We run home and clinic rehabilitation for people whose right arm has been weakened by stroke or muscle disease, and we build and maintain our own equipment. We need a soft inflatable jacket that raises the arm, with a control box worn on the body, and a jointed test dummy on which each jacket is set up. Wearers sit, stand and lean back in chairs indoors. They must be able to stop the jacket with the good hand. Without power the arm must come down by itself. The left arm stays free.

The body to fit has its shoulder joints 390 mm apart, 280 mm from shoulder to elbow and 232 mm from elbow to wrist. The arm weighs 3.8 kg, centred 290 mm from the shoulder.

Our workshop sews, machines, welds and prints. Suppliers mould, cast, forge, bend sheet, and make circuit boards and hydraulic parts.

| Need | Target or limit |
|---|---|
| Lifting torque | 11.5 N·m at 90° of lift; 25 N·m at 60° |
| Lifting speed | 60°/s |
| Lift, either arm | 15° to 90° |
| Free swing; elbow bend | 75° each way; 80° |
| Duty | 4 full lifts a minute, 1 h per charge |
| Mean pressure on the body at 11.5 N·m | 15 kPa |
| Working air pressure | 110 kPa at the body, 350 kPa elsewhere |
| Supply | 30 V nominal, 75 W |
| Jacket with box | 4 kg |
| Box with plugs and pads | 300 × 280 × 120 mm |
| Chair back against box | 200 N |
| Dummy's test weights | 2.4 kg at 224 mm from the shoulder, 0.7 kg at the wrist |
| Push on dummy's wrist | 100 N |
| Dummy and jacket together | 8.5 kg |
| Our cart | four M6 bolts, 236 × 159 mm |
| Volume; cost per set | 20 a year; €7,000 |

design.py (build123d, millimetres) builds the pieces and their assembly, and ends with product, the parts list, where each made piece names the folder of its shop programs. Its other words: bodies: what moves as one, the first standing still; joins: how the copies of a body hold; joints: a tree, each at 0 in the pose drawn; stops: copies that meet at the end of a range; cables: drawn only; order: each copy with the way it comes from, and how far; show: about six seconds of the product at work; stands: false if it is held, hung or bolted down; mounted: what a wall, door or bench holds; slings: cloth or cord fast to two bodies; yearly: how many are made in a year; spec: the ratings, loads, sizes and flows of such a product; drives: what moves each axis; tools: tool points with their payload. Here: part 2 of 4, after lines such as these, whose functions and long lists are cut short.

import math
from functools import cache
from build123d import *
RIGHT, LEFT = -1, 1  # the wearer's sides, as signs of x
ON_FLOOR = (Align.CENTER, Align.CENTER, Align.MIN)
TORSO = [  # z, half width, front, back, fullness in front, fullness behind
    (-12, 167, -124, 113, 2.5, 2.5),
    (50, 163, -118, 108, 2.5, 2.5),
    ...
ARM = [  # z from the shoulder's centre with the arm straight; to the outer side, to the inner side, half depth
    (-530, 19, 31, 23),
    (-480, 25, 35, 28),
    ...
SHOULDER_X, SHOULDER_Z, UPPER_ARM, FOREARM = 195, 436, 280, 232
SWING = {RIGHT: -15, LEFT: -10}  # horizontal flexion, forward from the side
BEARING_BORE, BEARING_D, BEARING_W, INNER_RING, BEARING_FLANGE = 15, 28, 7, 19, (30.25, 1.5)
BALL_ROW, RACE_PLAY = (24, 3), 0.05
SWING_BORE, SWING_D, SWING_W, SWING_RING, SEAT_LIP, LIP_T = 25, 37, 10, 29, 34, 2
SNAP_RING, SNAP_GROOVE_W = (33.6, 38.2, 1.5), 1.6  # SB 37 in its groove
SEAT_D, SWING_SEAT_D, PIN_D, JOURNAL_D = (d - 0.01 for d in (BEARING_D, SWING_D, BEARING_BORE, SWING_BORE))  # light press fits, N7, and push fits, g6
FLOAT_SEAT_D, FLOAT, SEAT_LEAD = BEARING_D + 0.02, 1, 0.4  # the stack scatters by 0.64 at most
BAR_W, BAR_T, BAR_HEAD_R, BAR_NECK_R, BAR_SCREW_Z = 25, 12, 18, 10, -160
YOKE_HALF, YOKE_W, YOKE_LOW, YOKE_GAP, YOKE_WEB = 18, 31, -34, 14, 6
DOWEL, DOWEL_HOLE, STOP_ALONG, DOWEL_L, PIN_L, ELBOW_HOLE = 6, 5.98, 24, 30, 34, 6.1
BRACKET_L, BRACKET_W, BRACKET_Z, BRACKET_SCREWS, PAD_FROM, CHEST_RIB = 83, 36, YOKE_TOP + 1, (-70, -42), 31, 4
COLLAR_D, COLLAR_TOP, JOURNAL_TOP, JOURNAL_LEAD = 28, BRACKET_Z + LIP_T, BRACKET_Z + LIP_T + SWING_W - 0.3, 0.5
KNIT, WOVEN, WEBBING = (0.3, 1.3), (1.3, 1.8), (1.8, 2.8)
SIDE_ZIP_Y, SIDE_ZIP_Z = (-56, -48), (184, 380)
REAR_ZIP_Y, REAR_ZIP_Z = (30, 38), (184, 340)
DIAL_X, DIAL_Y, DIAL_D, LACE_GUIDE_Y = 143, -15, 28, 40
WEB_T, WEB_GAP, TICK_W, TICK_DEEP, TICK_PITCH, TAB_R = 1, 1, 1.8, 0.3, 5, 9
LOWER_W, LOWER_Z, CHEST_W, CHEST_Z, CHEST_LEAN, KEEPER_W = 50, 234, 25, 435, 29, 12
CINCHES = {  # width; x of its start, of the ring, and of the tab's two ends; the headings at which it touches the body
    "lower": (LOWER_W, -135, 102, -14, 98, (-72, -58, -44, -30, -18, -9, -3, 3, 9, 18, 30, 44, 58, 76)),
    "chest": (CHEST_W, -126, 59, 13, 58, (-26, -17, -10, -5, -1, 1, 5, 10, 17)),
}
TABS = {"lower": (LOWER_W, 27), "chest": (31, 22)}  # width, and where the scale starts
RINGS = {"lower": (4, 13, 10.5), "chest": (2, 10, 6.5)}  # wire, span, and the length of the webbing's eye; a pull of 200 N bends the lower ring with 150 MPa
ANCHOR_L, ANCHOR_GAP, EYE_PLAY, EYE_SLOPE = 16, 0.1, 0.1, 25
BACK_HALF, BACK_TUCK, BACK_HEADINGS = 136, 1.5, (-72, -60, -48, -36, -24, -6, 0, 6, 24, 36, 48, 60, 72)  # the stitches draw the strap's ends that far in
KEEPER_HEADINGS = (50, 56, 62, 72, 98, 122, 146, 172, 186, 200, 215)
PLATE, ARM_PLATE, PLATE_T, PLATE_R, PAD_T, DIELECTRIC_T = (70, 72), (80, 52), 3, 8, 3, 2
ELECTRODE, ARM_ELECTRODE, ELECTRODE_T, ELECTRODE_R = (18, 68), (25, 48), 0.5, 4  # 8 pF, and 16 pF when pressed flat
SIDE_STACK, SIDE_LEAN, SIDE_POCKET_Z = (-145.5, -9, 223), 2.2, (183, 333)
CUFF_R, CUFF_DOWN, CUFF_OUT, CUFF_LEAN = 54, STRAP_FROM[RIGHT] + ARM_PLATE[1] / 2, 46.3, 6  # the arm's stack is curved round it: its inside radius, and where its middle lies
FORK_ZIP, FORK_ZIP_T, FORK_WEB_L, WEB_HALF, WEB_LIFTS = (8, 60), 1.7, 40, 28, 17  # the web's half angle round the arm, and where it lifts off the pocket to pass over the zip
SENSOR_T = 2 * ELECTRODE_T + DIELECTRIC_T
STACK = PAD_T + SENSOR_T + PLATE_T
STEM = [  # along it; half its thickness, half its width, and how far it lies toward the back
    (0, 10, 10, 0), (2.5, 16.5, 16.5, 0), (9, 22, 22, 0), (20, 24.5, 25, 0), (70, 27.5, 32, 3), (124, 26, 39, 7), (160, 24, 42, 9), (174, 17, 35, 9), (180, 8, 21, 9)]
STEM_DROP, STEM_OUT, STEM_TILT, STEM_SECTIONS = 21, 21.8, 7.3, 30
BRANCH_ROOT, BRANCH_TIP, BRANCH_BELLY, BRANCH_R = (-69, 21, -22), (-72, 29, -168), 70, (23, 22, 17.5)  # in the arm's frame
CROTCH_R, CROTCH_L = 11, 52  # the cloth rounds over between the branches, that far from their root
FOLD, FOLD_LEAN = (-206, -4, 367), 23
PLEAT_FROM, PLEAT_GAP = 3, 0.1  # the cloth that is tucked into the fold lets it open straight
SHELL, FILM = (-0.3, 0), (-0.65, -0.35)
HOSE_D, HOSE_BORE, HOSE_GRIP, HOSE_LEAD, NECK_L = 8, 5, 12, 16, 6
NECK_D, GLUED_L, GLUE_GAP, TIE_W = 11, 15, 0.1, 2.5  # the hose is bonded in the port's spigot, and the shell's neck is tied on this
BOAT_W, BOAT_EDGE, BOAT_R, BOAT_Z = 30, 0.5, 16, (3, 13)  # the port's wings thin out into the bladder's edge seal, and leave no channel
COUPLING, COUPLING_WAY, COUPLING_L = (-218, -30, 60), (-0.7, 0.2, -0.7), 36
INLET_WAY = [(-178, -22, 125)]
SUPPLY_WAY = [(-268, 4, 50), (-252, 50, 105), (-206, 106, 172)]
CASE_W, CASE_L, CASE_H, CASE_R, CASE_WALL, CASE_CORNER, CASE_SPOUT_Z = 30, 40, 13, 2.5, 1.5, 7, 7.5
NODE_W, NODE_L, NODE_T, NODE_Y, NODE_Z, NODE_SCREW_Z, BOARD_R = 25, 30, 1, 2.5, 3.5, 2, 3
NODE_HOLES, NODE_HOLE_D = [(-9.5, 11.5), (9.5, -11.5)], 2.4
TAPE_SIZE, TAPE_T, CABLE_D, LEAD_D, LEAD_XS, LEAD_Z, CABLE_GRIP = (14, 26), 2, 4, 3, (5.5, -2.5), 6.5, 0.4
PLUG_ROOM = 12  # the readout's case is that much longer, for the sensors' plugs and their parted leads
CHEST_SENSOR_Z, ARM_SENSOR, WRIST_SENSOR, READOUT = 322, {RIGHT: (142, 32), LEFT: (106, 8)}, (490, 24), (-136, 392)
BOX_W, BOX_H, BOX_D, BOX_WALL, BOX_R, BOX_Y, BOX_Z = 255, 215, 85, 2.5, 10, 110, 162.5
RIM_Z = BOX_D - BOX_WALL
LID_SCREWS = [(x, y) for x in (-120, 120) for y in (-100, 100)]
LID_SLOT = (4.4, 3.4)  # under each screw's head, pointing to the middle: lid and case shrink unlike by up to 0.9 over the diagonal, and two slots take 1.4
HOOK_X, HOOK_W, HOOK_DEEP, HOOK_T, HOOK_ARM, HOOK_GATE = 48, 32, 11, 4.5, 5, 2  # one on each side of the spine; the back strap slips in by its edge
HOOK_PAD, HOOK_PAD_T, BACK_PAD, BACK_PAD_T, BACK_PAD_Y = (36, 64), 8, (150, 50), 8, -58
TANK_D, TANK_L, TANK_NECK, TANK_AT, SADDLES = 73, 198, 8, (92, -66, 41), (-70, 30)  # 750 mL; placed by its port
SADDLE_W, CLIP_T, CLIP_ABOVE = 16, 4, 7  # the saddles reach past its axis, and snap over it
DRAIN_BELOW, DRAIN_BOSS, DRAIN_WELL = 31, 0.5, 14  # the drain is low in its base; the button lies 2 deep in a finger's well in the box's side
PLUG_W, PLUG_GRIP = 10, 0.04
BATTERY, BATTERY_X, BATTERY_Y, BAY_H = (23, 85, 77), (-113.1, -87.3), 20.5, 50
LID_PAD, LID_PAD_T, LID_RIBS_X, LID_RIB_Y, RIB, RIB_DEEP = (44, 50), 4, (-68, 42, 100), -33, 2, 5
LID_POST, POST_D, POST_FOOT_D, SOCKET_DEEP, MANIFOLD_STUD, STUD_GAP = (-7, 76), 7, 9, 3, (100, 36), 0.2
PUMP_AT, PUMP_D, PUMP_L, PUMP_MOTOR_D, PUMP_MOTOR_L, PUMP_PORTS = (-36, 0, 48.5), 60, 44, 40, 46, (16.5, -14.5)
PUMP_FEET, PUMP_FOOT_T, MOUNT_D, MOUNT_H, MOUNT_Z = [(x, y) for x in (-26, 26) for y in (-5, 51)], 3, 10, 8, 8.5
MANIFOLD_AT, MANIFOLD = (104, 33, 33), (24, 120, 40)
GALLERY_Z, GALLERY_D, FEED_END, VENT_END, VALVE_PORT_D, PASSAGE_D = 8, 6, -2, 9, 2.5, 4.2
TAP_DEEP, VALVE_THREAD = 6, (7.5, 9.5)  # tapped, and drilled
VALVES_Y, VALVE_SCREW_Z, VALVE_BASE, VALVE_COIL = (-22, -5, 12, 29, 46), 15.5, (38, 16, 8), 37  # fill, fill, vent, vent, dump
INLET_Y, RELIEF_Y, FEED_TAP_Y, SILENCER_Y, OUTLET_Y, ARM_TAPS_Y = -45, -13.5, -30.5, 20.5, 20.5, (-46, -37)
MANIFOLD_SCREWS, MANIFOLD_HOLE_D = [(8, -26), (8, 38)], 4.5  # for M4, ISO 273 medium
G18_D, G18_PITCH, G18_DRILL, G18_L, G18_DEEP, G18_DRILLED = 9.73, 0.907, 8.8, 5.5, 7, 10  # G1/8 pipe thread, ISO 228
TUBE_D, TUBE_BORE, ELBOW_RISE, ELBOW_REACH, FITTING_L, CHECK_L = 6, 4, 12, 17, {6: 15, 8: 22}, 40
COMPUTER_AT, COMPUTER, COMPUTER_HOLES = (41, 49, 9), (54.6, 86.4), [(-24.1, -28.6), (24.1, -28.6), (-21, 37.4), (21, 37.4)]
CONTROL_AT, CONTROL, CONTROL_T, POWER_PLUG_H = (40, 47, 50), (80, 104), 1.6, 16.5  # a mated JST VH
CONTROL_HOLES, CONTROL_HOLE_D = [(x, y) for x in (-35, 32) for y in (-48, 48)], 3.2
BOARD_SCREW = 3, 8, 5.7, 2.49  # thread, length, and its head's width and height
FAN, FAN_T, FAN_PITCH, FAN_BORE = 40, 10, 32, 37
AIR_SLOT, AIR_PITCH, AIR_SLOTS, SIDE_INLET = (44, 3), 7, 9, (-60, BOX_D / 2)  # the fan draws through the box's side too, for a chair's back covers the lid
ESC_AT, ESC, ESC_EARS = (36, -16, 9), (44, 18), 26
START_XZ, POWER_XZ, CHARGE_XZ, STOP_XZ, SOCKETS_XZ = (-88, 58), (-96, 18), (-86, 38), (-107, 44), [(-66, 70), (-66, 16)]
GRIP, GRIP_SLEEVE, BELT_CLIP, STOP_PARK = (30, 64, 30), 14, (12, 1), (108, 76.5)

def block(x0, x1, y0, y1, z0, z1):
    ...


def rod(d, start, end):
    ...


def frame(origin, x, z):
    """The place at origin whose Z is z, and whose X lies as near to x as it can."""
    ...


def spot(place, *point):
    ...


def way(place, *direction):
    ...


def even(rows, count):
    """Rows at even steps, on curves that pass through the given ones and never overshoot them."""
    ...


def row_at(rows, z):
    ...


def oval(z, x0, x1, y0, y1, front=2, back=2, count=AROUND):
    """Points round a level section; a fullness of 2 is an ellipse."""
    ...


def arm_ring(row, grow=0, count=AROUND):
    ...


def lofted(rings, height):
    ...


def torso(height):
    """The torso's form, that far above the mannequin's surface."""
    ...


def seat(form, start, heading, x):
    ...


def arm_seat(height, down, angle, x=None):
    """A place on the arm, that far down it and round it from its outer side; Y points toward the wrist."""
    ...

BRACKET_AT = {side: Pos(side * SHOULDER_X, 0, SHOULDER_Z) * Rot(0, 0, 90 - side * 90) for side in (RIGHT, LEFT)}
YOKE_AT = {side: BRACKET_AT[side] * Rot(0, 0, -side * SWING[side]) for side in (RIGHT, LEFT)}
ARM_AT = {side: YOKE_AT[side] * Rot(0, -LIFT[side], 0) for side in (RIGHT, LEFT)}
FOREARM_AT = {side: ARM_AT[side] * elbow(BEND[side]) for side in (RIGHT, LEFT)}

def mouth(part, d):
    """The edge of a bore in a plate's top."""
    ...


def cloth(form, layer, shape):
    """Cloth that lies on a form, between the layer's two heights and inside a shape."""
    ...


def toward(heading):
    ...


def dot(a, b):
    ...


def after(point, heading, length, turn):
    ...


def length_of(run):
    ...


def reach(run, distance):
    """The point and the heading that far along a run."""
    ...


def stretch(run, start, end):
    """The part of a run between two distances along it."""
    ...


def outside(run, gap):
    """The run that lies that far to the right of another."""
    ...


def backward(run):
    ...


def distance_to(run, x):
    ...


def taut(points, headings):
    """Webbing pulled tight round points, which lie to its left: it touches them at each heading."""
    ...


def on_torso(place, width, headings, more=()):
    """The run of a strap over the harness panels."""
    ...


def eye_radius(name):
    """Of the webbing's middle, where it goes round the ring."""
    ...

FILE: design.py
def doubled(name, lower, upper, gap):
    """Two runs, one that gap above the other, joined by an eye round the bar of a ring."""
    slope, radius, lead = math.radians(EYE_SLOPE), eye_radius(name), RINGS[name][2]
    ramp = (2 * radius * math.cos(slope) - WEB_T - gap) / math.sin(slope)
    flat = lead - 2 * radius * math.sin(slope) - ramp * math.cos(slope)
    eye = [(lead, 0), (radius * (math.pi + slope), -180 - EYE_SLOPE), (ramp, 0), (radius * slope, EYE_SLOPE), (flat, 0)]
    return *lower[:2], [*lower[2], *eye, *upper[2]]


def faceted(run, first):
    """A run of straights, creased between the ticks of its scale."""
    end = length_of(run)
    creases = [first + TICK_PITCH * (k + 0.5) for k in range(-4, 40, 2) if TAB_R < first + TICK_PITCH * (k + 0.5) < end - 3]
    headings = [reach(run, d)[1] for d in (creases[0] - TICK_PITCH, *(d + TICK_PITCH for d in creases))]
    steps, at = [], 0
    for crease, before, beyond in zip(creases, headings, headings[1:]):
        if beyond - before > 0.02:
            steps, at = [*steps, (crease - 0.5 - at, 0), (1, beyond - before)], crease + 0.5
    return reach(run, creases[0] - TICK_PITCH)[0] - toward(headings[0]) * (creases[0] - TICK_PITCH), headings[0], [*steps, (end - at, 0)]


def mirrored(run):
    """The run's mirror image in x = 0."""
    return -run[0].conjugate(), 180 - run[1], [(length, -turn) for length, turn in run[2]]


STRAP_AT = {
    "lower": Pos(0, 0, LOWER_Z),
    "chest": Pos(0, row_at(TORSO, CHEST_Z)[2], CHEST_Z) * Rot(-CHEST_LEAN, 0, 0),
    "back": Pos(0, 0, LOWER_Z) * Rot(0, 0, 180),
    "keeper": ARM_AT[RIGHT] * Pos(0, 0, -ARM_SENSOR[RIGHT][0]),
}


@cache
def cinch(name):
    """A strap that goes through a ring and back: the runs of strap, hook tape, tab and anchor, and the ring's place."""
    width, start, ring, tab, tab_end, headings = CINCHES[name]
    _, span, lead = RINGS[name]
    guide = on_torso(STRAP_AT[name], width, headings)
    start, ring, tab, tab_end = (distance_to(guide, x) for x in (start, ring, tab, tab_end))
    upper = lambda a, b, gap: outside(stretch(guide, a, b), WEB_T + gap)
    bar = lambda at, out: reach(guide, at)[0] + toward(reach(guide, at)[1]) * complex(out, -eye_radius(name))
    beyond = min((ring + span + 2 * lead - k / 10 for k in range(30)), key=lambda at: abs(abs(bar(at, -lead) - bar(ring, lead)) - span))
    bars = [bar(ring, lead), bar(beyond, -lead)]
    middle, along = sum(bars) / 2, bars[1] - bars[0]
    return {
        "strap": doubled(name, stretch(guide, start, ring), backward(upper(tab + 6, ring, WEB_GAP)), WEB_GAP),
        "tape": outside(stretch(guide, tab + 8, tab_end - 4), (WEB_T + WEB_GAP) / 2),
        "tab": faceted(outside(stretch(guide, tab, tab_end), 2 * WEB_T + WEB_GAP), TABS[name][1]),
        "anchor": mirrored(doubled(name, mirrored(backward(stretch(guide, beyond, beyond + ANCHOR_L))), mirrored(upper(beyond, beyond + ANCHOR_L - 4, ANCHOR_GAP)), ANCHOR_GAP)),
        "ring": frame((middle.real, middle.imag, 0), (along.real, along.imag, 0), (along.imag, -along.real, 0)),
    }


@cache
def back_run():
    """Sewn into the harness at both ends, it closes the belt that the lower strap cinches, and the box hangs on it."""
    bar = [complex(side * (HOOK_X + HOOK_W / 2), WOVEN[1] - BACK_TUCK - BOX_Y + HOOK_DEEP - HOOK_T - 0.1) for side in (RIGHT, LEFT)]
    clip = complex(*STOP_PARK).conjugate()
    guide = outside(on_torso(STRAP_AT["back"], LOWER_W, BACK_HEADINGS, [*bar, clip]), -BACK_TUCK)
    middle = distance_to(guide, 0)
    half = stretch(guide, middle - reach(guide, middle)[0].real, distance_to(guide, BACK_HALF))
    start, heading, steps = backward(mirrored(half))
    return start, heading, steps + half[2]


@cache
def keeper_run():
    """The band that holds the sensor on the right arm's strap."""
    depth, angle = ARM_SENSOR[RIGHT]
    points = [complex(p.X, p.Y) for d in (-KEEPER_W / 2, KEEPER_W / 2) for p in arm_ring(row_at(ARM, d - depth), WEBBING[1], 180)]
    case = arm_seat(WEBBING[1], depth, angle)
    for x in (-1, 1):
        for a in range(0, 91, 15):
            corner = complex(CASE_W / 2 - CASE_R, TAPE_T + CASE_H - CASE_R) + toward(a) * (CASE_R + 0.1)
            points += [complex(*tuple(spot(case, x * corner.real, y, corner.imag))[:2]) for y in (-KEEPER_W / 2, KEEPER_W / 2)]
    return taut(points, KEEPER_HEADINGS)


def section_of(run, thickness):
    with BuildSketch() as section:
        with BuildLine():
            ends = []
            for edge in (outside(run, thickness / 2), outside(run, -thickness / 2)):
                here = edge[:2]
                for length, turn in edge[2]:
                    points = [(p.real, p.imag) for p, _ in (here, after(*here, length / 2, turn / 2), after(*here, length, turn))]
                    ThreePointArc(*points) if abs(turn) > 0.02 else Line(points[0], points[2])
                    here = after(*here, length, turn)
                ends.append([(p.real, p.imag) for p in (edge[0], here[0])])
            for a, b in zip(*ends):
                Line(a, b)
        make_face()
    return section.sketch


def along_run(run, distance):
    """A place on a run, with X along it and Z out from the body."""
    point, heading = reach(run, distance)
    return frame((point.real, point.imag, 0), (toward(heading).real, toward(heading).imag, 0), (toward(heading).imag, -toward(heading).real, 0))


def webbing(run, width, thickness=WEB_T):
    with BuildPart() as part:
        extrude(section_of(run, thickness), width / 2, both=True)
    return part.part


def ticks(name):
    """The scale on a tab: each tick's distance from the tip, and its length."""
    width, first = TABS[name]
    return [(d, width * (0.5 if k % 5 else 0.84)) for k, d in enumerate(range(first, int(length_of(cinch(name)["tab"])) - 2, TICK_PITCH))]


def scale_tab(name):
    run, half = cinch(name)["tab"], TABS[name][0] / 2
    with BuildPart() as part:
        extrude(section_of(run, WEB_T), half, both=True)
        for way_up in (-1, 1):  # the tip's round corners
            corner = block(-1, TAB_R, way_up * (half - TAB_R), way_up * (half + 1), -3, 3) - rod(2 * TAB_R, (TAB_R, way_up * (half - TAB_R), -3), (TAB_R, way_up * (half - TAB_R), 3))
            add(along_run(run, 0) * corner, mode=Mode.SUBTRACT)
        add([along_run(run, d) * block(-TICK_W / 2, TICK_W / 2, -long / 2, long / 2, WEB_T / 2 - TICK_DEEP, 1) for d, long in ticks(name)], mode=Mode.SUBTRACT)
    return part.part


def make_lower_strap():
    return webbing(cinch("lower")["strap"], LOWER_W)


def make_lower_anchor():
    return webbing(cinch("lower")["anchor"], LOWER_W)


def make_lower_tape():  # hook and loop, pressed together
    return webbing(cinch("lower")["tape"], LOWER_W - 4, WEB_GAP)


def make_lower_tab():
    return scale_tab("lower")


def make_chest_strap():
    return webbing(cinch("chest")["strap"], CHEST_W)


def make_chest_anchor():
    return webbing(cinch("chest")["anchor"], CHEST_W)


def make_chest_tape():
    return webbing(cinch("chest")["tape"], CHEST_W - 4, WEB_GAP)


def make_chest_tab():
    return scale_tab("chest")


def make_back_strap():
    return webbing(back_run(), LOWER_W)


def make_sensor_keeper():
    return webbing(keeper_run(), KEEPER_W)


def strap_ring(name):
    """A rectangular wire loop for a strap."""
    wire_d, span, _ = RINGS[name]
    corner = wire_d / 2 + 2
    with BuildPart() as part:
        with BuildSketch(mode=Mode.PRIVATE) as middle:
            RectangleRounded(span, CINCHES[name][0] + 2 * corner - 1, corner)
        path = middle.sketch.face().outer_wire()
        with BuildSketch(Plane(path @ 0, z_dir=path % 0)):
            Circle(wire_d / 2)
        sweep(path=path)
    return part.part


def make_lower_ring():
    return strap_ring("lower")


def make_chest_ring():
    return strap_ring("chest")


# ---- Load plates: foam, sensor and nylon plate lie in a pocket under each leg of the actuator ----
SIDE_STACK_AT = frame(SIDE_STACK, (0, -1, 0), Vector(-1, 0, 0).rotate(Axis.Y, -SIDE_LEAN))
STACK_AT = [SIDE_STACK_AT, ARM_AT[RIGHT] * frame((-CUFF_OUT, 0, -CUFF_DOWN), (0, -1, 0), Vector(-1, 0, 0).rotate(Axis.Y, CUFF_LEAN))]
CUFF_AT = STACK_AT[1] * Pos(0, 0, -CUFF_R) * Rot(-90, 0, 0)  # Z is its axis, toward the shoulder, and it lies toward -Y
FORK_ZIP_AT = CUFF_AT * Pos(0, 0, (ARM_PLATE[1] - FORK_ZIP[1]) / 2)


def slab(size, thickness, radius=PLATE_R):
    with BuildPart() as part:
        with BuildSketch():
            RectangleRounded(*size, radius)
        extrude(amount=thickness)
    return part.part


def make_side_plate():
    return slab(PLATE, PLATE_T)


def make_side_pad():
    return slab(PLATE, PAD_T)


def make_electrode():
    return slab(ELECTRODE, ELECTRODE_T, ELECTRODE_R)


def make_dielectric():
    return slab(PLATE, DIELECTRIC_T)


CURVED = {  # what lies round the arm: its size in the flat, its thickness, its corners' radius, and its height in the stack
    "arm_pad": (ARM_PLATE, PAD_T, PLATE_R, 0),
    "arm_electrode": (ARM_ELECTRODE, ELECTRODE_T, ELECTRODE_R, PAD_T),
    "arm_dielectric": (ARM_PLATE, DIELECTRIC_T, PLATE_R, PAD_T + ELECTRODE_T),
    "arm_plate": (ARM_PLATE, PLATE_T, PLATE_R, PAD_T + SENSOR_T),
    "fork_zip": (FORK_ZIP, FORK_ZIP_T, 1, STACK + WEB_T),
}


def curved_run(name):
    (width, _), thickness, _, height = CURVED[name]
    radius = CUFF_R + height + thickness / 2
    turn = math.degrees(width / radius)
    return toward(-90 - turn / 2) * radius, -turn / 2, [(width, turn)]


def curved(name):
    (width, length), thickness, radius, _ = CURVED[name]
    with BuildPart() as part:
        extrude(section_of(curved_run(name), thickness), length / 2, both=True)
        fillet([e for e in part.edges() if abs(e.length - thickness) < 0.01], radius)
    return part.part


def make_arm_pad():
    return curved("arm_pad")


def make_arm_electrode():
    return curved("arm_electrode")


def make_arm_dielectric():
    return curved("arm_dielectric")


def make_arm_plate():
    return curved("arm_plate")


def make_fork_zip():
    """One tape is sewn to the arm's pocket and the other to the fork's web; it lies in the groove between the branches."""
    return curved("fork_zip")


def pocket_run():
    """Up one edge of the arm's stack, over it, and down the other."""
    radius, corner, half = CUFF_R + STACK + WEB_T / 2, 1.5, math.degrees((ARM_PLATE[0] / 2 - 1.5) / CUFF_R)
    wall, bend = (STACK - corner + WEB_T / 2, 0), (corner * math.pi / 2, 90)
    start = toward(-90 - half) * CUFF_R - toward(-half) * corner
    return start, -90 - half, [wall, bend, (2 * math.radians(half) * radius, 2 * half), bend, wall]


def make_arm_pocket():
    return webbing(pocket_run(), ARM_PLATE[1])


def web_run():
    """It lies on the pocket under each branch, and rises over the zip between them."""
    radius, lifts = CUFF_R + STACK + 1.5 * WEB_T, math.radians(WEB_LIFTS)
    centre = (FORK_ZIP_T + 0.1) / (1 - math.cos(lifts))
    wing, slope = (radius * math.radians(WEB_HALF - WEB_LIFTS), WEB_HALF - WEB_LIFTS), (centre * math.sin(lifts), 0)
    return toward(-90 - WEB_HALF) * radius, -WEB_HALF, [wing, slope, (2 * lifts * (radius - centre * math.cos(lifts)), 2 * WEB_LIFTS), slope, wing]


def make_fork_web():
    """It is sewn along both branches, and keeps them from spreading."""
    return webbing(web_run(), FORK_WEB_L)


def mound(size, grow):
    """The room that a stack takes, down into the body under it."""
    return Pos(0, 0, -14) * slab([v + 0.4 + 2 * grow for v in size], 14 + STACK + grow, PLATE_R + grow)


def side_mound(height):
    return (torso(WOVEN[1] + height) & block(-200, -110, -60, 60, SIDE_POCKET_Z[0] - 15, SIDE_POCKET_Z[1] + 15)).fuse(SIDE_STACK_AT * mound(PLATE, height))


def make_side_pocket():
    """The stem's foot is sewn on it by a seam across the plate's middle, and its two edges are zipped to the harness, so the actuator is changed as a whole."""
    return cloth(side_mound, (0, WEB_T), block(-200, -120, SIDE_ZIP_Y[1], REAR_ZIP_Y[0], *SIDE_POCKET_Z))


# ---- The actuator ----
STEM_AT = SIDE_STACK_AT * Pos(0, -STEM_DROP, STACK + WEB_T + STEM_OUT) * Rot(STEM_TILT - 90, 0, 0)
FOLD_AT = frame(FOLD, (0, 1, 0), Vector(-1, 0, 0).rotate(Axis.Y, FOLD_LEAN).rotate(Axis.Z, SWING[RIGHT]))  # Z points into the fork


def sausage(corners, height):
    """A closed round tube along Z, through corners of radius, z and rounding, grown by height."""
    line = [complex(0, corners[0][1]), *(complex(r, z) for r, z, _ in corners), complex(0, corners[-1][1])]
    outs = [(b - a) / abs(b - a) * -1j for a, b in zip(line, line[1:])]
    line = [p + (u + v) / (1 + dot(u, v)) * height for p, u, v in zip(line, outs[:1] + outs, outs + outs[-1:])]
    with BuildPart() as part:
        with BuildSketch(Plane.XZ) as profile:
            Polygon(*[(p.real, p.imag) for p in line], align=None)
            for p, (_, _, rounding) in zip(line[1:], corners):
                fillet(profile.vertices().sort_by_distance((p.real, p.imag, 0))[0], rounding + height)
        revolve()
    return part.part


@cache
def stem(height):
    ends = {0: -height, STEM_SECTIONS - 1: height}
    return lofted([oval(z + ends.get(k, 0), -back - wide, wide - back, -thick, thick) for k, (z, thick, wide, back) in enumerate(even(tuple(STEM), STEM_SECTIONS))], height)


@cache
def actuator(height):
    """The inflated actuator's form, with the pleat in its fold."""
    pleat = block(-90, 90, PLEAT_FROM + height, 90, height - PLEAT_GAP / 2, PLEAT_GAP / 2 - height)
    branches = [ARM_AT[RIGHT] * Pos(BRANCH_ROOT[0], 0, BRANCH_ROOT[2]) * Rot(180, 0, 90) * sausage([(CROTCH_R, CROTCH_R, 6), (CROTCH_R, CROTCH_L, 6)], height)]
    for y in (-1, 1):
        root, tip = (Vector(p[0], y * p[1], p[2]) for p in (BRANCH_ROOT, BRANCH_TIP))
        branch = sausage([(BRANCH_R[0], 0, 16), (BRANCH_R[1], BRANCH_BELLY, 100), (BRANCH_R[2], (tip - root).length, 8)], height)
        branches.append(ARM_AT[RIGHT] * frame(root, (0, -y, 0), tip - root) * branch)
    return (STEM_AT * stem(height)).fuse(*branches) - FOLD_AT * pleat


def stem_form(height):
    neck = rod(NECK_D + 2 * (height - SHELL[0]), (0, 0, -NECK_L - 20), (0, 0, 10))
    return (STEM_AT.inverse() * (actuator(height) - FOLD_AT * block(-200, 200, -200, 200, 0, 300))).fuse(neck)


def fork_form(height):
    return FOLD_AT.inverse() * actuator(height)


def boat(grow, z0, z1):
    """The body of the bladder's port, grown by the cloth that is sealed on it."""
    with BuildSketch(mode=Mode.PRIVATE) as section:
        Circle(NECK_D / 2 + grow)
        Rectangle(BOAT_W + 2 * grow, BOAT_EDGE + 2 * grow)
        fillet([v for v in section.vertices() if abs(v.X) < NECK_D], BOAT_R - grow)
    return Solid.extrude(Pos(0, 0, z0) * section.sketch.face(), (0, 0, z1 - z0))


def bladder_form(height):
    grow = height - FILM[0]
    return (STEM_AT.inverse() * actuator(height) - block(-40, 40, -40, 40, -10, BOAT_Z[1] - grow)).fuse(boat(grow, -20, BOAT_Z[1] + 1))


def make_actuator_stem():
    return cloth(stem_form, SHELL, block(-90, 90, -90, 90, -NECK_L, 300))


def make_actuator_fork():
    return cloth(fork_form, SHELL, block(-200, 200, -200, 200, 0, 300))


# The bladder is one Y of two plies, coating to coating, sealed round its edge and on its port in one flat pass. It is cut a quarter oversize, and is drawn as it lies in the shell.
def make_bladder():
    return cloth(bladder_form, FILM, block(-200, 200, -200, 200, BOAT_Z[0], 300))


def make_bladder_port():
    with BuildPart() as part:
        add([boat(0, *BOAT_Z), rod(NECK_D, (0, 0, -NECK_L), (0, 0, BOAT_Z[0]))])
        with Locations(Pos(0, 0, -NECK_L) * Rot(180, 0, 0)):
            CounterBoreHole(HOSE_BORE / 2, (HOSE_D + GLUE_GAP) / 2, GLUED_L)
    return part.part


def make_neck_tie():
    """It binds the shell's neck on the port, so that a tug doesn't reach the bladder."""
    r = NECK_D / 2 + SHELL[1] - SHELL[0]
    with BuildPart() as part:
        add(ring(2 * r, 2 * r + 2, TIE_W))
        add(block(-r - 4, -r - 0.3, -2.2, 2.2, -1, TIE_W + 1))
    return part.part


COUPLING_AT = frame(COUPLING, (0, 1, 0), COUPLING_WAY)


def hose(start, corners, end, first=HOSE_GRIP):
    """A hose from one socket to another, bent round corners; each socket is a place on its floor with Z pointing out, and first is the first one's depth."""
    mouths = [spot(start, 0, 0, first + 1), spot(end, 0, 0, HOSE_GRIP + 1)]
    corners = [mouths[0] + way(start, 0, 0, HOSE_LEAD), *map(Vector, corners), mouths[1] + way(end, 0, 0, HOSE_LEAD)]
    with BuildPart() as part:
        with BuildLine() as path:
            here = start.position
            for before, corner, beyond in zip([2 * mouths[0] - corners[0], *corners], corners, [*corners[1:], 2 * mouths[1] - corners[-1]]):
                cut = min((corner - before).length, (beyond - corner).length) / 2 - 0.5
                a, b = (corner + (p - corner).normalized() * cut for p in (before, beyond))
                Line(here, a)
                TangentArc(a, b, tangent=corner - before)
                here = b
            Line(here, end.position)
        with BuildSketch(Plane(start)):
            Circle(HOSE_D / 2)
            Circle(HOSE_BORE / 2, mode=Mode.SUBTRACT)
        sweep(path=path.wire())
    return part.part


def make_inlet_hose():
    return hose(STEM_AT * Pos(0, 0, GLUED_L - NECK_L) * Rot(180, 0, 0), INLET_WAY, COUPLING_AT * Pos(0, 0, HOSE_GRIP - COUPLING_L / 2) * Rot(180, 0, 0), GLUED_L)


def make_supply_hose():
    return hose(COUPLING_AT * Pos(0, 0, COUPLING_L / 2 - HOSE_GRIP), SUPPLY_WAY, OUTLET_AT * Pos(0, 0, FITTING_L[HOSE_D] - HOSE_GRIP))


def make_hose_coupling():
    half = COUPLING_L / 2
    with BuildPart() as part:
        with BuildSketch(Plane.XZ):
            side = [(HOSE_BORE / 2, half - HOSE_GRIP), (HOSE_D / 2, half - HOSE_GRIP), (HOSE_D / 2, half), (7, half), (7, half - 1.5), (5.5, half - 1.5), (5.5, half - 3), (8, half - 3), (8, 5), (6.5, 3)]
            Polygon(*side, *[(r, -z) for r, z in side[::-1]], align=None)
        revolve()
    return part.part


# ---- Sensor modules: a base and a cover clamp the board; the lead leaves toward -Y ----
def case_outline(longer, inset=0):
    x, y = CASE_W / 2, CASE_L / 2
    with BuildSketch() as outline:
        Polygon((-x, y + longer), (-x, CASE_CORNER - y), (CASE_CORNER - x, -y), (x - CASE_CORNER, -y), (x, CASE_CORNER - y), (x, y + longer), align=None)
        fillet(outline.vertices(), 4)
        if inset:
            offset(amount=-inset)
    return outline.sketch


BUS_WAY, LEAD_WAYS = [(0, -CASE_L / 2, CASE_SPOUT_Z, CABLE_D)], [(x, CASE_L / 2 + PLUG_ROOM, LEAD_Z, LEAD_D) for x in LEAD_XS]  # where it leaves the case, and its diameter


def notches(ways):
    """Each cable is pressed, plug and all, into a notch of the cover, whose two flanks grip its jacket."""
    for x, end, z, d in ways:
        inside, outside = (math.copysign(abs(end) + y, end) for y in (-3, 5))
        half, top = d / 2 - CABLE_GRIP, z + CABLE_GRIP
        yield rod(2 * half, (x, inside, top), (x, outside, top)).fuse(block(x - half, x + half, inside, outside, 0, top))


def case_cover(ways, longer=0):
    with BuildPart() as part:
        extrude(case_outline(longer), CASE_H)
        fillet(part.edges().group_by(Axis.Z)[-1], CASE_R)
        extrude(case_outline(longer, CASE_WALL), CASE_H - CASE_WALL - 0.5, mode=Mode.SUBTRACT)
        add(rod(7, (0, CASE_WALL - CASE_L / 2, CASE_SPOUT_Z), (0, -CASE_L / 2 - 3, CASE_SPOUT_Z)))
        add(list(notches(ways)), mode=Mode.SUBTRACT)
        add([rod(4.8, (x, y + NODE_Y, NODE_Z + NODE_T), (x, y + NODE_Y, CASE_H - 1)) for x, y in NODE_HOLES])
        add([rod(1.7, (x, y + NODE_Y, 0), (x, y + NODE_Y, CASE_H - 0.9)) for x, y in NODE_HOLES], mode=Mode.SUBTRACT)
    return part.part


def make_sensor_cover():
    return case_cover(BUS_WAY)


def make_readout_cover():
    return case_cover(BUS_WAY + LEAD_WAYS, PLUG_ROOM)


def case_base(ways, longer=0):
    with BuildPart() as part:
        extrude(case_outline(longer, CASE_WALL + 0.3), CASE_WALL)
        for x, end, z, d in ways:  # a tongue shuts each notch, and keeps the cable in it
            half = d / 2 - CABLE_GRIP - 0.3
            add(block(x - half, x + half, end - math.copysign(2.2, end), end, 0, z - d / 2))
        with Locations(*[(x, y + NODE_Y) for x, y in NODE_HOLES]):
            Cylinder(3.2, NODE_Z, align=ON_FLOOR)
            Cylinder(2.3, NODE_SCREW_Z, align=ON_FLOOR, mode=Mode.SUBTRACT)
            Hole(2.4 / 2)
    return part.part


def make_sensor_base():
    return case_base(BUS_WAY)


def make_readout_base():
    return case_base(BUS_WAY + LEAD_WAYS, PLUG_ROOM)


def circuit_board(size, thickness, holes, hole_d):
    with BuildPart() as part:
        with BuildSketch():
            RectangleRounded(*size, BOARD_R)
            with Locations(*holes):
                Circle(hole_d / 2, mode=Mode.SUBTRACT)
        extrude(amount=thickness)
    return part.part


def make_motion_board():
    return circuit_board((NODE_W, NODE_L), NODE_T, NODE_HOLES, NODE_HOLE_D)


def make_readout_board():
    return circuit_board((NODE_W, NODE_L), NODE_T, NODE_HOLES, NODE_HOLE_D)


def make_sensor_tape():  # hook and loop, pressed together
    return slab(TAPE_SIZE, TAPE_T, 2)


# ---- The control box ----
BOX_AT = frame((0, BOX_Y, BOX_Z), (-1, 0, 0), (0, 1, 0))
BLOCK_AT = BOX_AT * Pos(*MANIFOLD_AT)
HALF_X, HALF_Y, HALF_Z = (v / 2 for v in MANIFOLD)
PORTS = {  # the manifold's threaded ports, with Z pointing out of each
    "tank": frame((0, -HALF_Y, GALLERY_Z), (1, 0, 0), (0, -1, 0)),
    "arm relief": frame((0, -HALF_Y, -GALLERY_Z), (1, 0, 0), (0, -1, 0)),
    "vent plug": frame((0, HALF_Y, GALLERY_Z), (1, 0, 0), (0, 1, 0)),
    "arm plug": frame((0, HALF_Y, -GALLERY_Z), (1, 0, 0), (0, 1, 0)),
    "inlet": frame((0, INLET_Y, HALF_Z), (-1, 0, 0), (0, 0, 1)),
    "feed relief": Pos(0, RELIEF_Y, HALF_Z),
    "silencer": Pos(0, SILENCER_Y, HALF_Z),
    "outlet": frame((HALF_X, OUTLET_Y, -GALLERY_Z), (0, 1, 0), (1, 0, 0)),
}

TAPS = [Pos(0, FEED_TAP_Y, HALF_Z), *(frame((-HALF_X, y, -GALLERY_Z), (0, 1, 0), (-1, 0, 0)) for y in ARM_TAPS_Y)]  # M5, to the pressure sensors
VALVE_AT = [frame((-HALF_X, y, 0), (0, 0, 1), (-1, 0, 0)) for y in VALVES_Y]
OUTLET_AT = BLOCK_AT * PORTS["outlet"]
PUMP_FACE = lambda z: frame((0, 0, z), (1, 0, 0), (0, -1, 0))
PANEL = lambda x, z: frame((x, BOX_H / 2, z), (1, 0, 0), (0, 1, 0))
FAN_AT, FAN_SCREWS = PANEL(PUMP_AT[0], PUMP_AT[2]), [(x * FAN_PITCH / 2, y * FAN_PITCH / 2) for x in (-1, 1) for y in (-1, 1)]
TANK_ELBOW = frame(TANK_AT, (0, 1, 0), (1, 0, 0))
DRAIN = frame((-DRAIN_BELOW, 0, -TANK_NECK - TANK_L - DRAIN_BOSS), (0, 1, 0), (0, 0, -1))
FOOT_Z = MOUNT_Z + MOUNT_H - PUMP_AT[2]


def box_outline(inset=0):
    with BuildSketch() as outline:
        RectangleRounded(BOX_W - 2 * inset, BOX_H - 2 * inset, BOX_R - inset)
    return outline.sketch


def around(origin, points):
    return [(origin[0] + x, origin[1] + y) for x, y in points]


def belt_hook():
    """It hangs on the upper edge of 50 mm webbing, and its lip catches under the lower one."""
    low, high = -LOWER_W / 2 - 1, LOWER_W / 2
    with BuildPart(mode=Mode.PRIVATE) as part:
        add(block(-HOOK_W / 2, HOOK_W / 2, low - HOOK_ARM, high + HOOK_ARM, -HOOK_DEEP, HOOK_T - HOOK_DEEP))
        fillet(part.edges().filter_by(Axis.Y), 2)
        add([block(2 - HOOK_W / 2, HOOK_W / 2 - 2, y, y + arm_way * HOOK_ARM, -HOOK_DEEP, z) for y, arm_way, z in ((high, 1, 0), (low, -1, -HOOK_GATE))])
    return part.part


def make_box_case():
    hook, outlet = belt_hook(), spot(Pos(*MANIFOLD_AT) * PORTS["outlet"], 0, 0, 0)
    posts = [  # where, how wide and high; the hole's width and depth
        (LID_SCREWS, 10, RIM_Z, 4, 12),
        (around(PUMP_AT, PUMP_FEET), 12, MOUNT_Z, 4, 7),
        (around(MANIFOLD_AT, MANIFOLD_SCREWS), 12, MANIFOLD_AT[2] - HALF_Z, 5, 10),
        (around(COMPUTER_AT, COMPUTER_HOLES), 7, COMPUTER_AT[2], 2.3, 7.5),
        (around(CONTROL_AT, CONTROL_HOLES), 7, CONTROL_AT[2], 2.3, 10),
        (around(ESC_AT, [(-ESC_EARS, 0), (ESC_EARS, 0)]), 7, ESC_AT[2], 2.3, 7.5),
    ]
    with BuildPart() as part:
        extrude(box_outline(), RIM_Z)
        fillet(part.edges().group_by(Axis.Z)[0], 3)
        extrude(Pos(0, 0, BOX_WALL) * box_outline(BOX_WALL), RIM_Z, mode=Mode.SUBTRACT)
        for points, d, top, hole, depth in posts:
            add([rod(d, (x, y, 1), (x, y, top)) for x, y in points])
            add([rod(hole, (x, y, top - depth), (x, y, top)) for x, y in points], mode=Mode.SUBTRACT)
        for x0, x1 in ((x - SADDLE_W / 2, x + SADDLE_W / 2) for x in SADDLES):  # the reservoir's cradle
            band = lambda d: rod(d, (x0, *TANK_AT[1:]), (x1, *TANK_AT[1:]))
            clip = band(TANK_D + 2 * CLIP_T) & block(x0, x1, TANK_AT[1], 0, 1, TANK_AT[2] + CLIP_ABOVE)
            add(clip.fuse(block(x0, x1, -BOX_H / 2 + 1, TANK_AT[1], 1, TANK_AT[2] + CLIP_ABOVE), block(x0, x1, TANK_AT[1], TANK_AT[1] + 30, 1, 18)) - band(TANK_D))
        add(block(1 - BOX_W / 2, TANK_AT[0] - TANK_NECK - TANK_L - 0.5, TANK_AT[1] - RIB, TANK_AT[1] + RIB, 1, TANK_AT[2] + CLIP_ABOVE))  # its end stop
        well = lambda d: TANK_ELBOW * DRAIN * rod(d, (0, 0, 0.5), (0, 0, 20))
        add(well(DRAIN_WELL + 2 * RIB) & Solid.extrude(box_outline(1).face(), (0, 0, RIM_Z)))
        add(well(DRAIN_WELL), mode=Mode.SUBTRACT)
        with Locations((*LID_POST, 1)):
            Cylinder(POST_FOOT_D / 2, CONTROL_AT[2] - 1, align=ON_FLOOR)
            Cylinder(POST_D / 2, RIM_Z - 1, align=ON_FLOOR)
        chamfer(mouth(part, POST_D), 0.8)
        bay_y = [BATTERY_Y + way_up * (BATTERY[1] / 2 + 0.4) for way_up in (-1, 1)]
        bay_x = BATTERY_X[1] + BATTERY[0] / 2 + 0.4
        add([block(1 - BOX_W / 2, bay_x + RIB, bay_y[0] - RIB, bay_y[1] + RIB, 1, BAY_H), block(bay_x, bay_x + RIB, *bay_y, 1, RIM_Z)])
        add([block(x - BATTERY[0] / 2 - 0.4, x + BATTERY[0] / 2 + 0.4, *bay_y, BOX_WALL, BAY_H) for x in BATTERY_X], mode=Mode.SUBTRACT)
        add([Pos(x, LOWER_Z - BOX_Z) * hook for x in (-HOOK_X, HOOK_X)])
        add(rod(17, outlet + (5, 0, 0), outlet + (15, 0, 0)), mode=Mode.SUBTRACT)
        add([PANEL(*POWER_XZ) * block(-9.6, 9.6, -6.45, 6.45, -3, 1), *(PANEL(*xz) * rod(12.2, (0, 0, -3), (0, 0, 1)) for xz in (START_XZ, CHARGE_XZ)),
             *(PANEL(*xz) * rod(8.2, (0, 0, -3), (0, 0, 1)) for xz in (*SOCKETS_XZ, STOP_XZ))], mode=Mode.SUBTRACT)
        grille = [block(x - 1.75, x + 1.75, -FAN, FAN, -3, 1) & rod(FAN_BORE, (0, 0, -3), (0, 0, 1)) for x in range(-15, 16, 5)]  # warm air leaves here
        add([FAN_AT * hole for hole in (*grille, *(rod(4.6, (x, y, -3), (x, y, 1)) for x, y in FAN_SCREWS))], mode=Mode.SUBTRACT)
        with BuildSketch(Plane.YZ.offset(BOX_W / 2)):
            with Locations(SIDE_INLET), GridLocations(AIR_PITCH, 1, AIR_SLOTS, 1):
                SlotOverall(*AIR_SLOT, rotation=90)
        extrude(amount=-BOX_WALL, mode=Mode.SUBTRACT)
    return part.part


def make_box_lid():
    socket = ring(POST_D + 0.8, POST_D + 2 * RIB, SOCKET_DEEP)
    with BuildPart() as part:
        extrude(box_outline(), BOX_WALL)
        fillet(part.edges().group_by(Axis.Z)[-1], 1.5)
        with BuildSketch():  # the lip that locates it
            add(box_outline(BOX_WALL + 0.3))
            add(box_outline(2 * BOX_WALL), mode=Mode.SUBTRACT)
            with Locations(*LID_SCREWS):
                Circle(7, mode=Mode.SUBTRACT)
        extrude(amount=-2.5)
        add([block(x - LID_PAD[0] / 2, x + LID_PAD[0] / 2, TANK_AT[1] - LID_PAD[1] / 2, TANK_AT[1] + LID_PAD[1] / 2, -2, 0) for x in SADDLES])
        inside = BOX_W / 2 - 2 * BOX_WALL, BOX_H / 2 - 2 * BOX_WALL
        add([*(block(x - RIB / 2, x + RIB / 2, LID_RIB_Y, inside[1], -RIB_DEEP, 0) for x in LID_RIBS_X), block(-inside[0], inside[0], LID_RIB_Y - RIB / 2, LID_RIB_Y + RIB / 2, -RIB_DEEP, 0)])
        add(Pos(*LID_POST, -SOCKET_DEEP) * socket)
        heads = [(x, y, CONTROL_AT[2] + CONTROL_T + BOARD_SCREW[3]) for x, y in around(CONTROL_AT, CONTROL_HOLES)]
        add([rod(POST_D, (x, y, 0), (x, y, z + STUD_GAP - RIM_Z)) for x, y, z in (*heads, (*MANIFOLD_STUD, MANIFOLD_AT[2] + HALF_Z))])
        with BuildSketch():
            with Locations(*[Pos(x, y) * Rot(0, 0, math.degrees(math.atan2(y, x))) for x, y in LID_SCREWS]):
                SlotOverall(*LID_SLOT)
        extrude(amount=BOX_WALL, mode=Mode.SUBTRACT)
        with BuildSketch():  # air for the compressor and the vent valves
            with Locations((PUMP_AT[0], 10), (72, 47)), GridLocations(1, AIR_PITCH, 1, AIR_SLOTS):
                SlotOverall(*AIR_SLOT)
        extrude(amount=BOX_WALL, mode=Mode.SUBTRACT)
    return part.part


def make_lid_pad():
    return slab(LID_PAD, LID_PAD_T)


def make_back_pad():
    return slab(BACK_PAD, BACK_PAD_T)


def make_hook_pad():
    return slab(HOOK_PAD, HOOK_PAD_T)


def make_manifold():
    """The upper gallery is the feed at one end and the vent at the other; the lower one leads to the arm."""
    with BuildPart() as part:
        Box(*MANIFOLD)
        add([rod(GALLERY_D, (0, y0, z), (0, y1, z)) for y0, y1, z in ((-HALF_Y, FEED_END, GALLERY_Z), (VENT_END, HALF_Y, GALLERY_Z), (-HALF_Y, HALF_Y, -GALLERY_Z))], mode=Mode.SUBTRACT)
        with Locations(*PORTS.values()):
            CounterBoreHole(G18_DRILL / 2, G18_D / 2, G18_DEEP, G18_DRILLED)
        with Locations(*[PORTS[name] for name in ("inlet", "feed relief", "silencer", "outlet")]):
            Hole(PASSAGE_D / 2, HALF_X)
        with Locations(*TAPS):
            CounterBoreHole(PASSAGE_D / 2, 5 / 2, TAP_DEEP, HALF_X)
        with Locations(*VALVE_AT):
            with Locations((-GALLERY_Z, 0), (GALLERY_Z, 0)):
                Hole(VALVE_PORT_D / 2, HALF_X)
            with Locations((-VALVE_SCREW_Z, 0), (VALVE_SCREW_Z, 0)):
                CounterBoreHole(2.5 / 2, 3 / 2, *VALVE_THREAD)
        with Locations(*[(x, y, HALF_Z) for x, y in MANIFOLD_SCREWS]):
            Hole(MANIFOLD_HOLE_D / 2)
    return part.part


def make_control_board():
    return circuit_board(CONTROL, CONTROL_T, CONTROL_HOLES, CONTROL_HOLE_D)


# ---- Bought units ----
def turned(*profile):
    """A round piece from its corners of radius and z."""
    with BuildPart() as part:
        with BuildSketch(Plane.XZ):
            Polygon(*profile, align=None)
        revolve()
    return part.part


def hexagon(across, z0, z1):
    corners = [Vector(across / math.sqrt(3), 0, z0).rotate(Axis.Z, 60 * k) for k in range(6)]
    return Solid.extrude(Face(Wire.make_polygon(corners)), (0, 0, z1 - z0))


def make_reservoir():
    r, end = TANK_D / 2, -TANK_NECK - TANK_L
    with BuildPart() as part:
        add(turned((G18_D / 2, 0), (11, 0), (11, -TANK_NECK), (r, -TANK_NECK - 9), (r, end + 4), (r - 4, end), (0, end),
                   (0, end + 1), (r - 4.4, end + 1), (r - 1, end + 4.4), (r - 1, -TANK_NECK - 9.7), (G18_D / 2, -TANK_NECK + 1)))
        add(DRAIN * rod(10, (0, 0, 0), (0, 0, -TAP_DEEP)))
        add(DRAIN * rod(5, (0, 0, 0), (0, 0, -TAP_DEEP)), mode=Mode.SUBTRACT)
    return part.part


def make_drain_valve():
    with BuildPart() as part:
        add([rod(5, (0, 0, -5), (0, 0, 0)), hexagon(9, 0, 8), rod(5, (0, 0, 8), (0, 0, 11))])
    return part.part


def make_battery():
    with BuildPart() as part:
        Box(*BATTERY, align=ON_FLOOR)
        fillet(part.edges().filter_by(Axis.Y), 4)
        add(block((PLUG_GRIP - PLUG_W) / 2, (PLUG_W - PLUG_GRIP) / 2, BATTERY[1] / 2 - 6, BATTERY[1] / 2, 58, 70), mode=Mode.SUBTRACT)  # its socket
    return part.part


def make_battery_plug():
    return block(-PLUG_W / 2, PLUG_W / 2, BATTERY[1] / 2 - 6, BATTERY[1] / 2 + 6, 58, 70)


def make_compressor():
    with BuildPart() as part:
        add(rod(PUMP_D, (0, 0, 0), (0, PUMP_L, 0)))
        add([rod(PUMP_D + 2, (0, y, 0), (0, y + 2, 0)) - rod(PUMP_D - 6, (0, y, 0), (0, y + 2, 0)) for y in range(6, PUMP_L - 4, 5)], mode=Mode.SUBTRACT)  # cooling fins
        add(rod(PUMP_MOTOR_D, (0, PUMP_L, 0), (0, PUMP_L + PUMP_MOTOR_L, 0)))
        add(block(-32, 32, -13, 57, FOOT_Z, FOOT_Z + PUMP_FOOT_T))
        with Locations(*[(x, y, FOOT_Z + PUMP_FOOT_T) for x, y in PUMP_FEET]):
            Hole(3.4 / 2, PUMP_FOOT_T)
        with Locations(*[PUMP_FACE(z) for z in PUMP_PORTS]):
            Hole(G18_D / 2, G18_DEEP + 1)
    return part.part


def make_fan():
    with BuildPart() as part:
        add(slab((FAN, FAN), FAN_T, 3))
        with Locations((0, 0, FAN_T)):
            Hole(FAN_BORE / 2)
            with Locations(*FAN_SCREWS):
                Hole(3.3 / 2)
        Cylinder(10, FAN_T - 1, align=ON_FLOOR)
        with PolarLocations(14, 4):
            Box(11, 3, 2, align=ON_FLOOR)
    return part.part


def make_rubber_mount():
    return turned((0, -5), (1.5, -5), (1.5, 0), (MOUNT_D / 2, 0), (MOUNT_D / 2, MOUNT_H), (1.5, MOUNT_H), (1.5, MOUNT_H - 4), (0, MOUNT_H - 4))


def valve():
    with BuildPart() as part:
        Box(*VALVE_BASE, align=ON_FLOOR)
        with Locations((0, 0, VALVE_BASE[2])):
            Box(17, 15.6, VALVE_COIL, align=ON_FLOOR)
        with Locations((-VALVE_SCREW_Z, 0), (VALVE_SCREW_Z, 0)):
            Hole(3.4 / 2)
        with Locations((-GALLERY_Z, 0), (GALLERY_Z, 0)):
            Cylinder(5.1 / 2, 0.8, align=ON_FLOOR, mode=Mode.SUBTRACT)  # for an O-ring 3 x 1
            Cylinder(VALVE_PORT_D / 2, 5, align=ON_FLOOR, mode=Mode.SUBTRACT)
    return part.part


def make_proportional_valve():
    return valve()


def make_dump_valve():
    return valve()


def make_o_ring():
    return Solid.make_torus(2, 0.5)


def ported(*outside_corners, bore=TUBE_BORE, deep=4):
    """A fitting with a G1/8 stub below z = 0, and a bore that ends inside it."""
    return turned((bore / 2, -G18_L), (G18_D / 2, -G18_L), (G18_D / 2, 0), *outside_corners, (0, outside_corners[-1][1]), (0, deep), (bore / 2, deep))


def make_elbow_fitting():
    with BuildPart() as part:
        add([rod(G18_D, (0, 0, -G18_L), (0, 0, 0)), hexagon(13, 0, 4), rod(10, (0, 0, 4), (0, 0, ELBOW_RISE + 2)), rod(11, (-5.5, 0, ELBOW_RISE), (ELBOW_REACH, 0, ELBOW_RISE))])
        add([rod(TUBE_BORE - 0.4, (0, 0, -G18_L), (0, 0, ELBOW_RISE)), rod(TUBE_BORE, (-2, 0, ELBOW_RISE), (ELBOW_REACH, 0, ELBOW_RISE)),
             rod(TUBE_D, (ELBOW_REACH - HOSE_GRIP, 0, ELBOW_RISE), (ELBOW_REACH, 0, ELBOW_RISE))], mode=Mode.SUBTRACT)
    return part.part


def push_in(d, bore):
    top, r = FITTING_L[d], d / 2 + 3
    return turned((bore / 2, -G18_L), (G18_D / 2, -G18_L), (G18_D / 2, 0), (r, 0), (r, top - 3), (r - 2, top - 3), (r - 2, top - 1.5), (r - 0.5, top - 1.5),
                  (r - 0.5, top), (d / 2, top), (d / 2, top - HOSE_GRIP), (bore / 2, top - HOSE_GRIP))


def make_tank_fitting():
    return push_in(TUBE_D, TUBE_BORE)


def make_outlet_fitting():
    return push_in(HOSE_D, HOSE_BORE)


def make_check_valve():
    side = [(TUBE_BORE / 2, CHECK_L / 2 - HOSE_GRIP), (TUBE_D / 2, CHECK_L / 2 - HOSE_GRIP), (TUBE_D / 2, CHECK_L / 2), (5, CHECK_L / 2), (5, 9), (6, 8)]
    return turned(*side, *[(r, -z) for r, z in side[::-1]])


def relief_valve():
    with BuildPart() as part:
        add([ported((6.5, 0), (6.5, 16), (5, 16), (5, 22)), hexagon(14, 5, 11)])
    return part.part


def make_feed_relief():
    return relief_valve()


def make_arm_relief():
    return relief_valve()


def make_silencer():
    return ported((6, 0), (6, 5), (5, 5), (4, 18), deep=15)


def make_intake_filter():
    return ported((6, 0), (6, 4), (8, 4), (8, 20), deep=17)


def make_port_plug():
    with BuildPart() as part:
        add(rod(G18_D, (0, 0, -G18_L), (0, 0, 0)))
        add(hexagon(5, -3.5, 0), mode=Mode.SUBTRACT)
    return part.part


def make_sensor_barb():
    return turned((0.7, -4), (2.5, -4), (2.5, 0), (3.5, 0), (3.5, 3), (1, 3), (1, 5), (1.4, 5), (1, 8), (0.7, 8))


PUMP_ELBOW = Pos(*PUMP_AT) * PUMP_FACE(PUMP_PORTS[0])
TUBE_FLOOR = Pos(ELBOW_REACH - HOSE_GRIP, 0, ELBOW_RISE) * Rot(0, 90, 0)
FEED_ENDS = [(place * TUBE_FLOOR).position for place in (PUMP_ELBOW, Pos(*MANIFOLD_AT) * PORTS["inlet"])]
CHECK_AT = frame((FEED_ENDS[0] + FEED_ENDS[1]) / 2, (0, 1, 0), (1, 0, 0))
FEED_TUBE_L = (FEED_ENDS[1] - FEED_ENDS[0]).length / 2 - CHECK_L / 2 + HOSE_GRIP
TANK_TUBE_L = MANIFOLD_AT[1] - HALF_Y - FITTING_L[TUBE_D] - TANK_AT[1] - ELBOW_REACH + 2 * HOSE_GRIP


def ring(bore, d, height):
    return turned((bore / 2, 0), (d / 2, 0), (d / 2, height), (bore / 2, height))


def make_feed_tube():
    return ring(TUBE_BORE, TUBE_D, FEED_TUBE_L)


def make_tank_tube():
    return ring(TUBE_BORE, TUBE_D, TANK_TUBE_L)


def make_computer():
    with BuildPart() as part:
        add(circuit_board(COMPUTER, 1.6, COMPUTER_HOLES, 3.2))
        add([block(x - 2.5, x + 2.5, -24, 34, 1.6, 10) for x in (-24.2, 24.2)])  # headers
        add([block(-10, 10, -8, 12, 1.6, 3.6), block(-6, 6, -36, -23, 1.6, 3.6), block(-16, -2, 29, 43, 1.6, 8.6)])  # processor, radio, USB
    return part.part


def make_speed_controller():
    with BuildPart() as part:
        add(circuit_board((2 * ESC_EARS + 8, ESC[1]), 1.6, [(-ESC_EARS, 0), (ESC_EARS, 0)], 3.2))
        with Locations((0, 0, 1.6)):
            Box(*ESC, 4, align=ON_FLOOR)
            with GridLocations(4, 1, 11, 1):
                Box(1.5, ESC[1], 9, align=ON_FLOOR)
    return part.part


def make_stop_button():
    """A grip that lies on z = 0, with the mushroom at its end toward +Y, the cord's sleeve at the other, and a steel belt clip under it."""
    (width, leaf), top = BELT_CLIP, GRIP[1] / 2 - BELT_CLIP[1]
    with BuildPart() as part:
        Box(*GRIP, align=ON_FLOOR)
        fillet(part.edges().filter_by(Axis.Y), 8)
        add(Pos(0, GRIP[1] / 2, GRIP[2] / 2) * Rot(-90, 0, 0) * turned((0, 0), (10, 0), (10, 4), (7, 4), (7, 9), (14, 9), (14, 14), (10, 18), (0, 19)))
        add(Pos(0, -GRIP[1] / 2, GRIP[2] / 2) * Rot(90, 0, 0) * turned((0, 0), (5, 0), (3, GRIP_SLEEVE), (0, GRIP_SLEEVE)))
        with BuildSketch(Plane.YZ):  # its barb catches under the webbing
            Polygon((top, 0), (top, -WEB_T), (top - LOWER_W - 1, -WEB_T), (top - LOWER_W - 2, -0.2), (top - LOWER_W - 6, -WEB_T - leaf), (top + leaf, -WEB_T - leaf), (top + leaf, 0), align=None)
        extrude(amount=width / 2, both=True)
    return part.part


def make_start_button():
    return turned((0, -18), (5, -18), (5, -12), (6, -12), (6, 0), (7.5, 0), (7.5, 1.5), (4.5, 1.5), (4.5, 3.5), (0, 3.5))


def make_charge_socket():
    return turned((0, -18), (5, -18), (5, -12), (6, -12), (6, 0), (8, 0), (8, 8), (6, 8), (6, 2), (4, 2), (4, 7), (0, 7))


def make_charge_cap():
    return turned((4.2, 3), (6, 3), (6, 8), (8, 8), (8, 13), (0, 13), (0, 8), (4.2, 8))


def panel_nut(d, across):
    with BuildPart() as part:
        add(hexagon(across, -3, 0))
        Hole(d / 2, 3)
    return part.part


def make_panel_nut():
    return panel_nut(12, 15)


def make_socket_nut():
    return panel_nut(8, 11)


def make_power_switch():
    with BuildPart() as part:
        add([block(-3.9, 3.9, -2.4, 2.4, -17.1, -11), block(-9.5, 9.5, -6.35, 6.35, -11, 0), block(-10.5, 10.5, -7.5, 7.5, 0, 2)])
        with BuildSketch(Plane.XZ):
            Polygon((-8.3, 2), (8.3, 2), (8.3, 5.1), (-8.3, 3.1), align=None)
        extrude(amount=5, both=True)
    return part.part


def make_bus_socket():
    return turned((0, -13), (4, -13), (4, 0), (6, 0), (6, 3), (4, 3), (4, 9), (0, 9))


def make_bus_plug():
    return turned((4, 3.5), (5.5, 3.5), (5.5, 14), (4.8, 14), (4.8, 24), (3, 32), (0, 32), (0, 10), (4, 10))


# ---- Standard parts ----
def screw(d, length, head, high, key=0, crown=0):
    with BuildPart() as part:
        add(turned((0, -length), (d * 0.38, -length), (d / 2, 0.12 * d - length), (d / 2, 0), (head / 2, 0), (head / 2, high * (0.25 if crown else 0.9)), ((crown or head * 0.9) / 2, high), (0, high)))
        add(hexagon(key, high * 0.45, high), mode=Mode.SUBTRACT)
    return part.part


def cap_screw(d, length):
    head, key = {3: (5.5, 2.5), 4: (7, 3), 5: (8.5, 4), 6: (10, 5)}[d]
    return screw(d, length, head, d, key)


def tapping_screw(d, length, head, high):
    with BuildPart() as part:
        add(turned((0, -length), (d * 0.1, -length), (d / 2, 0.8 * d - length), (d / 2, 0), (head / 2, 0), (head / 2, high * 0.58), (head / 3, high), (0, high)))
        add([block(-0.4 * d, 0.4 * d, -0.25, 0.25, high / 2, high), block(-0.25, 0.25, -0.4 * d, 0.4 * d, high / 2, high)], mode=Mode.SUBTRACT)
    return part.part


def ball_row(play=0):
    d, width = (size + 2 * play for size in BALL_ROW)
    return Pos(0, 0, (BEARING_W - width) / 2) * ring(BEARING_BORE, d, width)


def make_bearing_inner_ring():
    return ring(BEARING_BORE, INNER_RING, BEARING_W) + ball_row()


def make_bearing_outer_ring():
    """Its flange stands on z = 0."""
    bore, r, (flange_d, top) = INNER_RING / 2 + 0.2, BEARING_D / 2, BEARING_FLANGE
    return turned((bore, top - BEARING_W), (r, top - BEARING_W), (r, 0), (flange_d / 2, 0), (flange_d / 2, top), (bore, top)) - Pos(0, 0, top - BEARING_W) * ball_row(RACE_PLAY)


def make_snap_ring():
    with BuildPart() as part:
        add(ring(*SNAP_RING))
        add(block(-SWING_D, 0, -3, 3, 0, SNAP_RING[2]), mode=Mode.SUBTRACT)
    return part.part


def make_lift_pin():
    r = PIN_D / 2
    return turned((3, 0), (r - JOURNAL_LEAD, 0), (r, JOURNAL_LEAD), (r, PIN_L - JOURNAL_LEAD), (r - JOURNAL_LEAD, PIN_L), (3, PIN_L))


def dowel(d, length):
    return turned((0, 0), (0.4 * d, 0), (d / 2, 0.1 * d), (d / 2, length - 0.1 * d), (0.4 * d, length), (0, length))


def insert(d, length):
    return turned((d / 2, -length), (d / 2 + 0.5, -length), (d / 2 + 0.5, 0), (d / 2, 0))


def make_lock_nut():
    with BuildPart() as part:
        add([hexagon(10, 0, 5.2), rod(9.4, (0, 0, 5.2), (0, 0, 7))])
        Hole(3)
    return part.part


# ---- Where the small pieces sit ----
SIDES = (RIGHT, LEFT)
BAR_AT = [ARM_AT[side] * frame((0, -BAR_T / 2, 0), (0, 0, -1), (0, 1, 0)) for side in SIDES]
SEAT_AT = [BRACKET_AT[side] * Pos(0, 0, BRACKET_Z) for side in SIDES]
CHEEK_AT = [YOKE_AT[side] * Rot(turn, 0, 0) * Pos(0, 0, YOKE_W / 2) for side in SIDES for turn in (90, -90)]
CHEEK_FLOATS = (FLOAT, 0, FLOAT, 0)
END_AT = [*(YOKE_AT[side] * Pos(0, 0, COLLAR_TOP + SWING_W) for side in SIDES), *(place * Pos(0, 0, BEARING_FLANGE[1] + off) for place, off in zip(CHEEK_AT, CHEEK_FLOATS))]  # the ends of the journals, then those of the pins
ELBOW_AT = [FOREARM_AT[side] * frame((0, 0, -UPPER_ARM), (1, 0, 0), (0, 1, 0)) for side in SIDES]
DIAL_AT = [seat(torso(WOVEN[1]), (side * DIAL_X, DIAL_Y, SHOULDER_Z), (0, 0, 1), (1, 0, 0)) for side in SIDES]
GUIDE_AT = [seat(torso(WOVEN[1]), (side * DIAL_X, LACE_GUIDE_Y, SHOULDER_Z), (0, 0, 1), (1, 0, 0)) for side in SIDES]
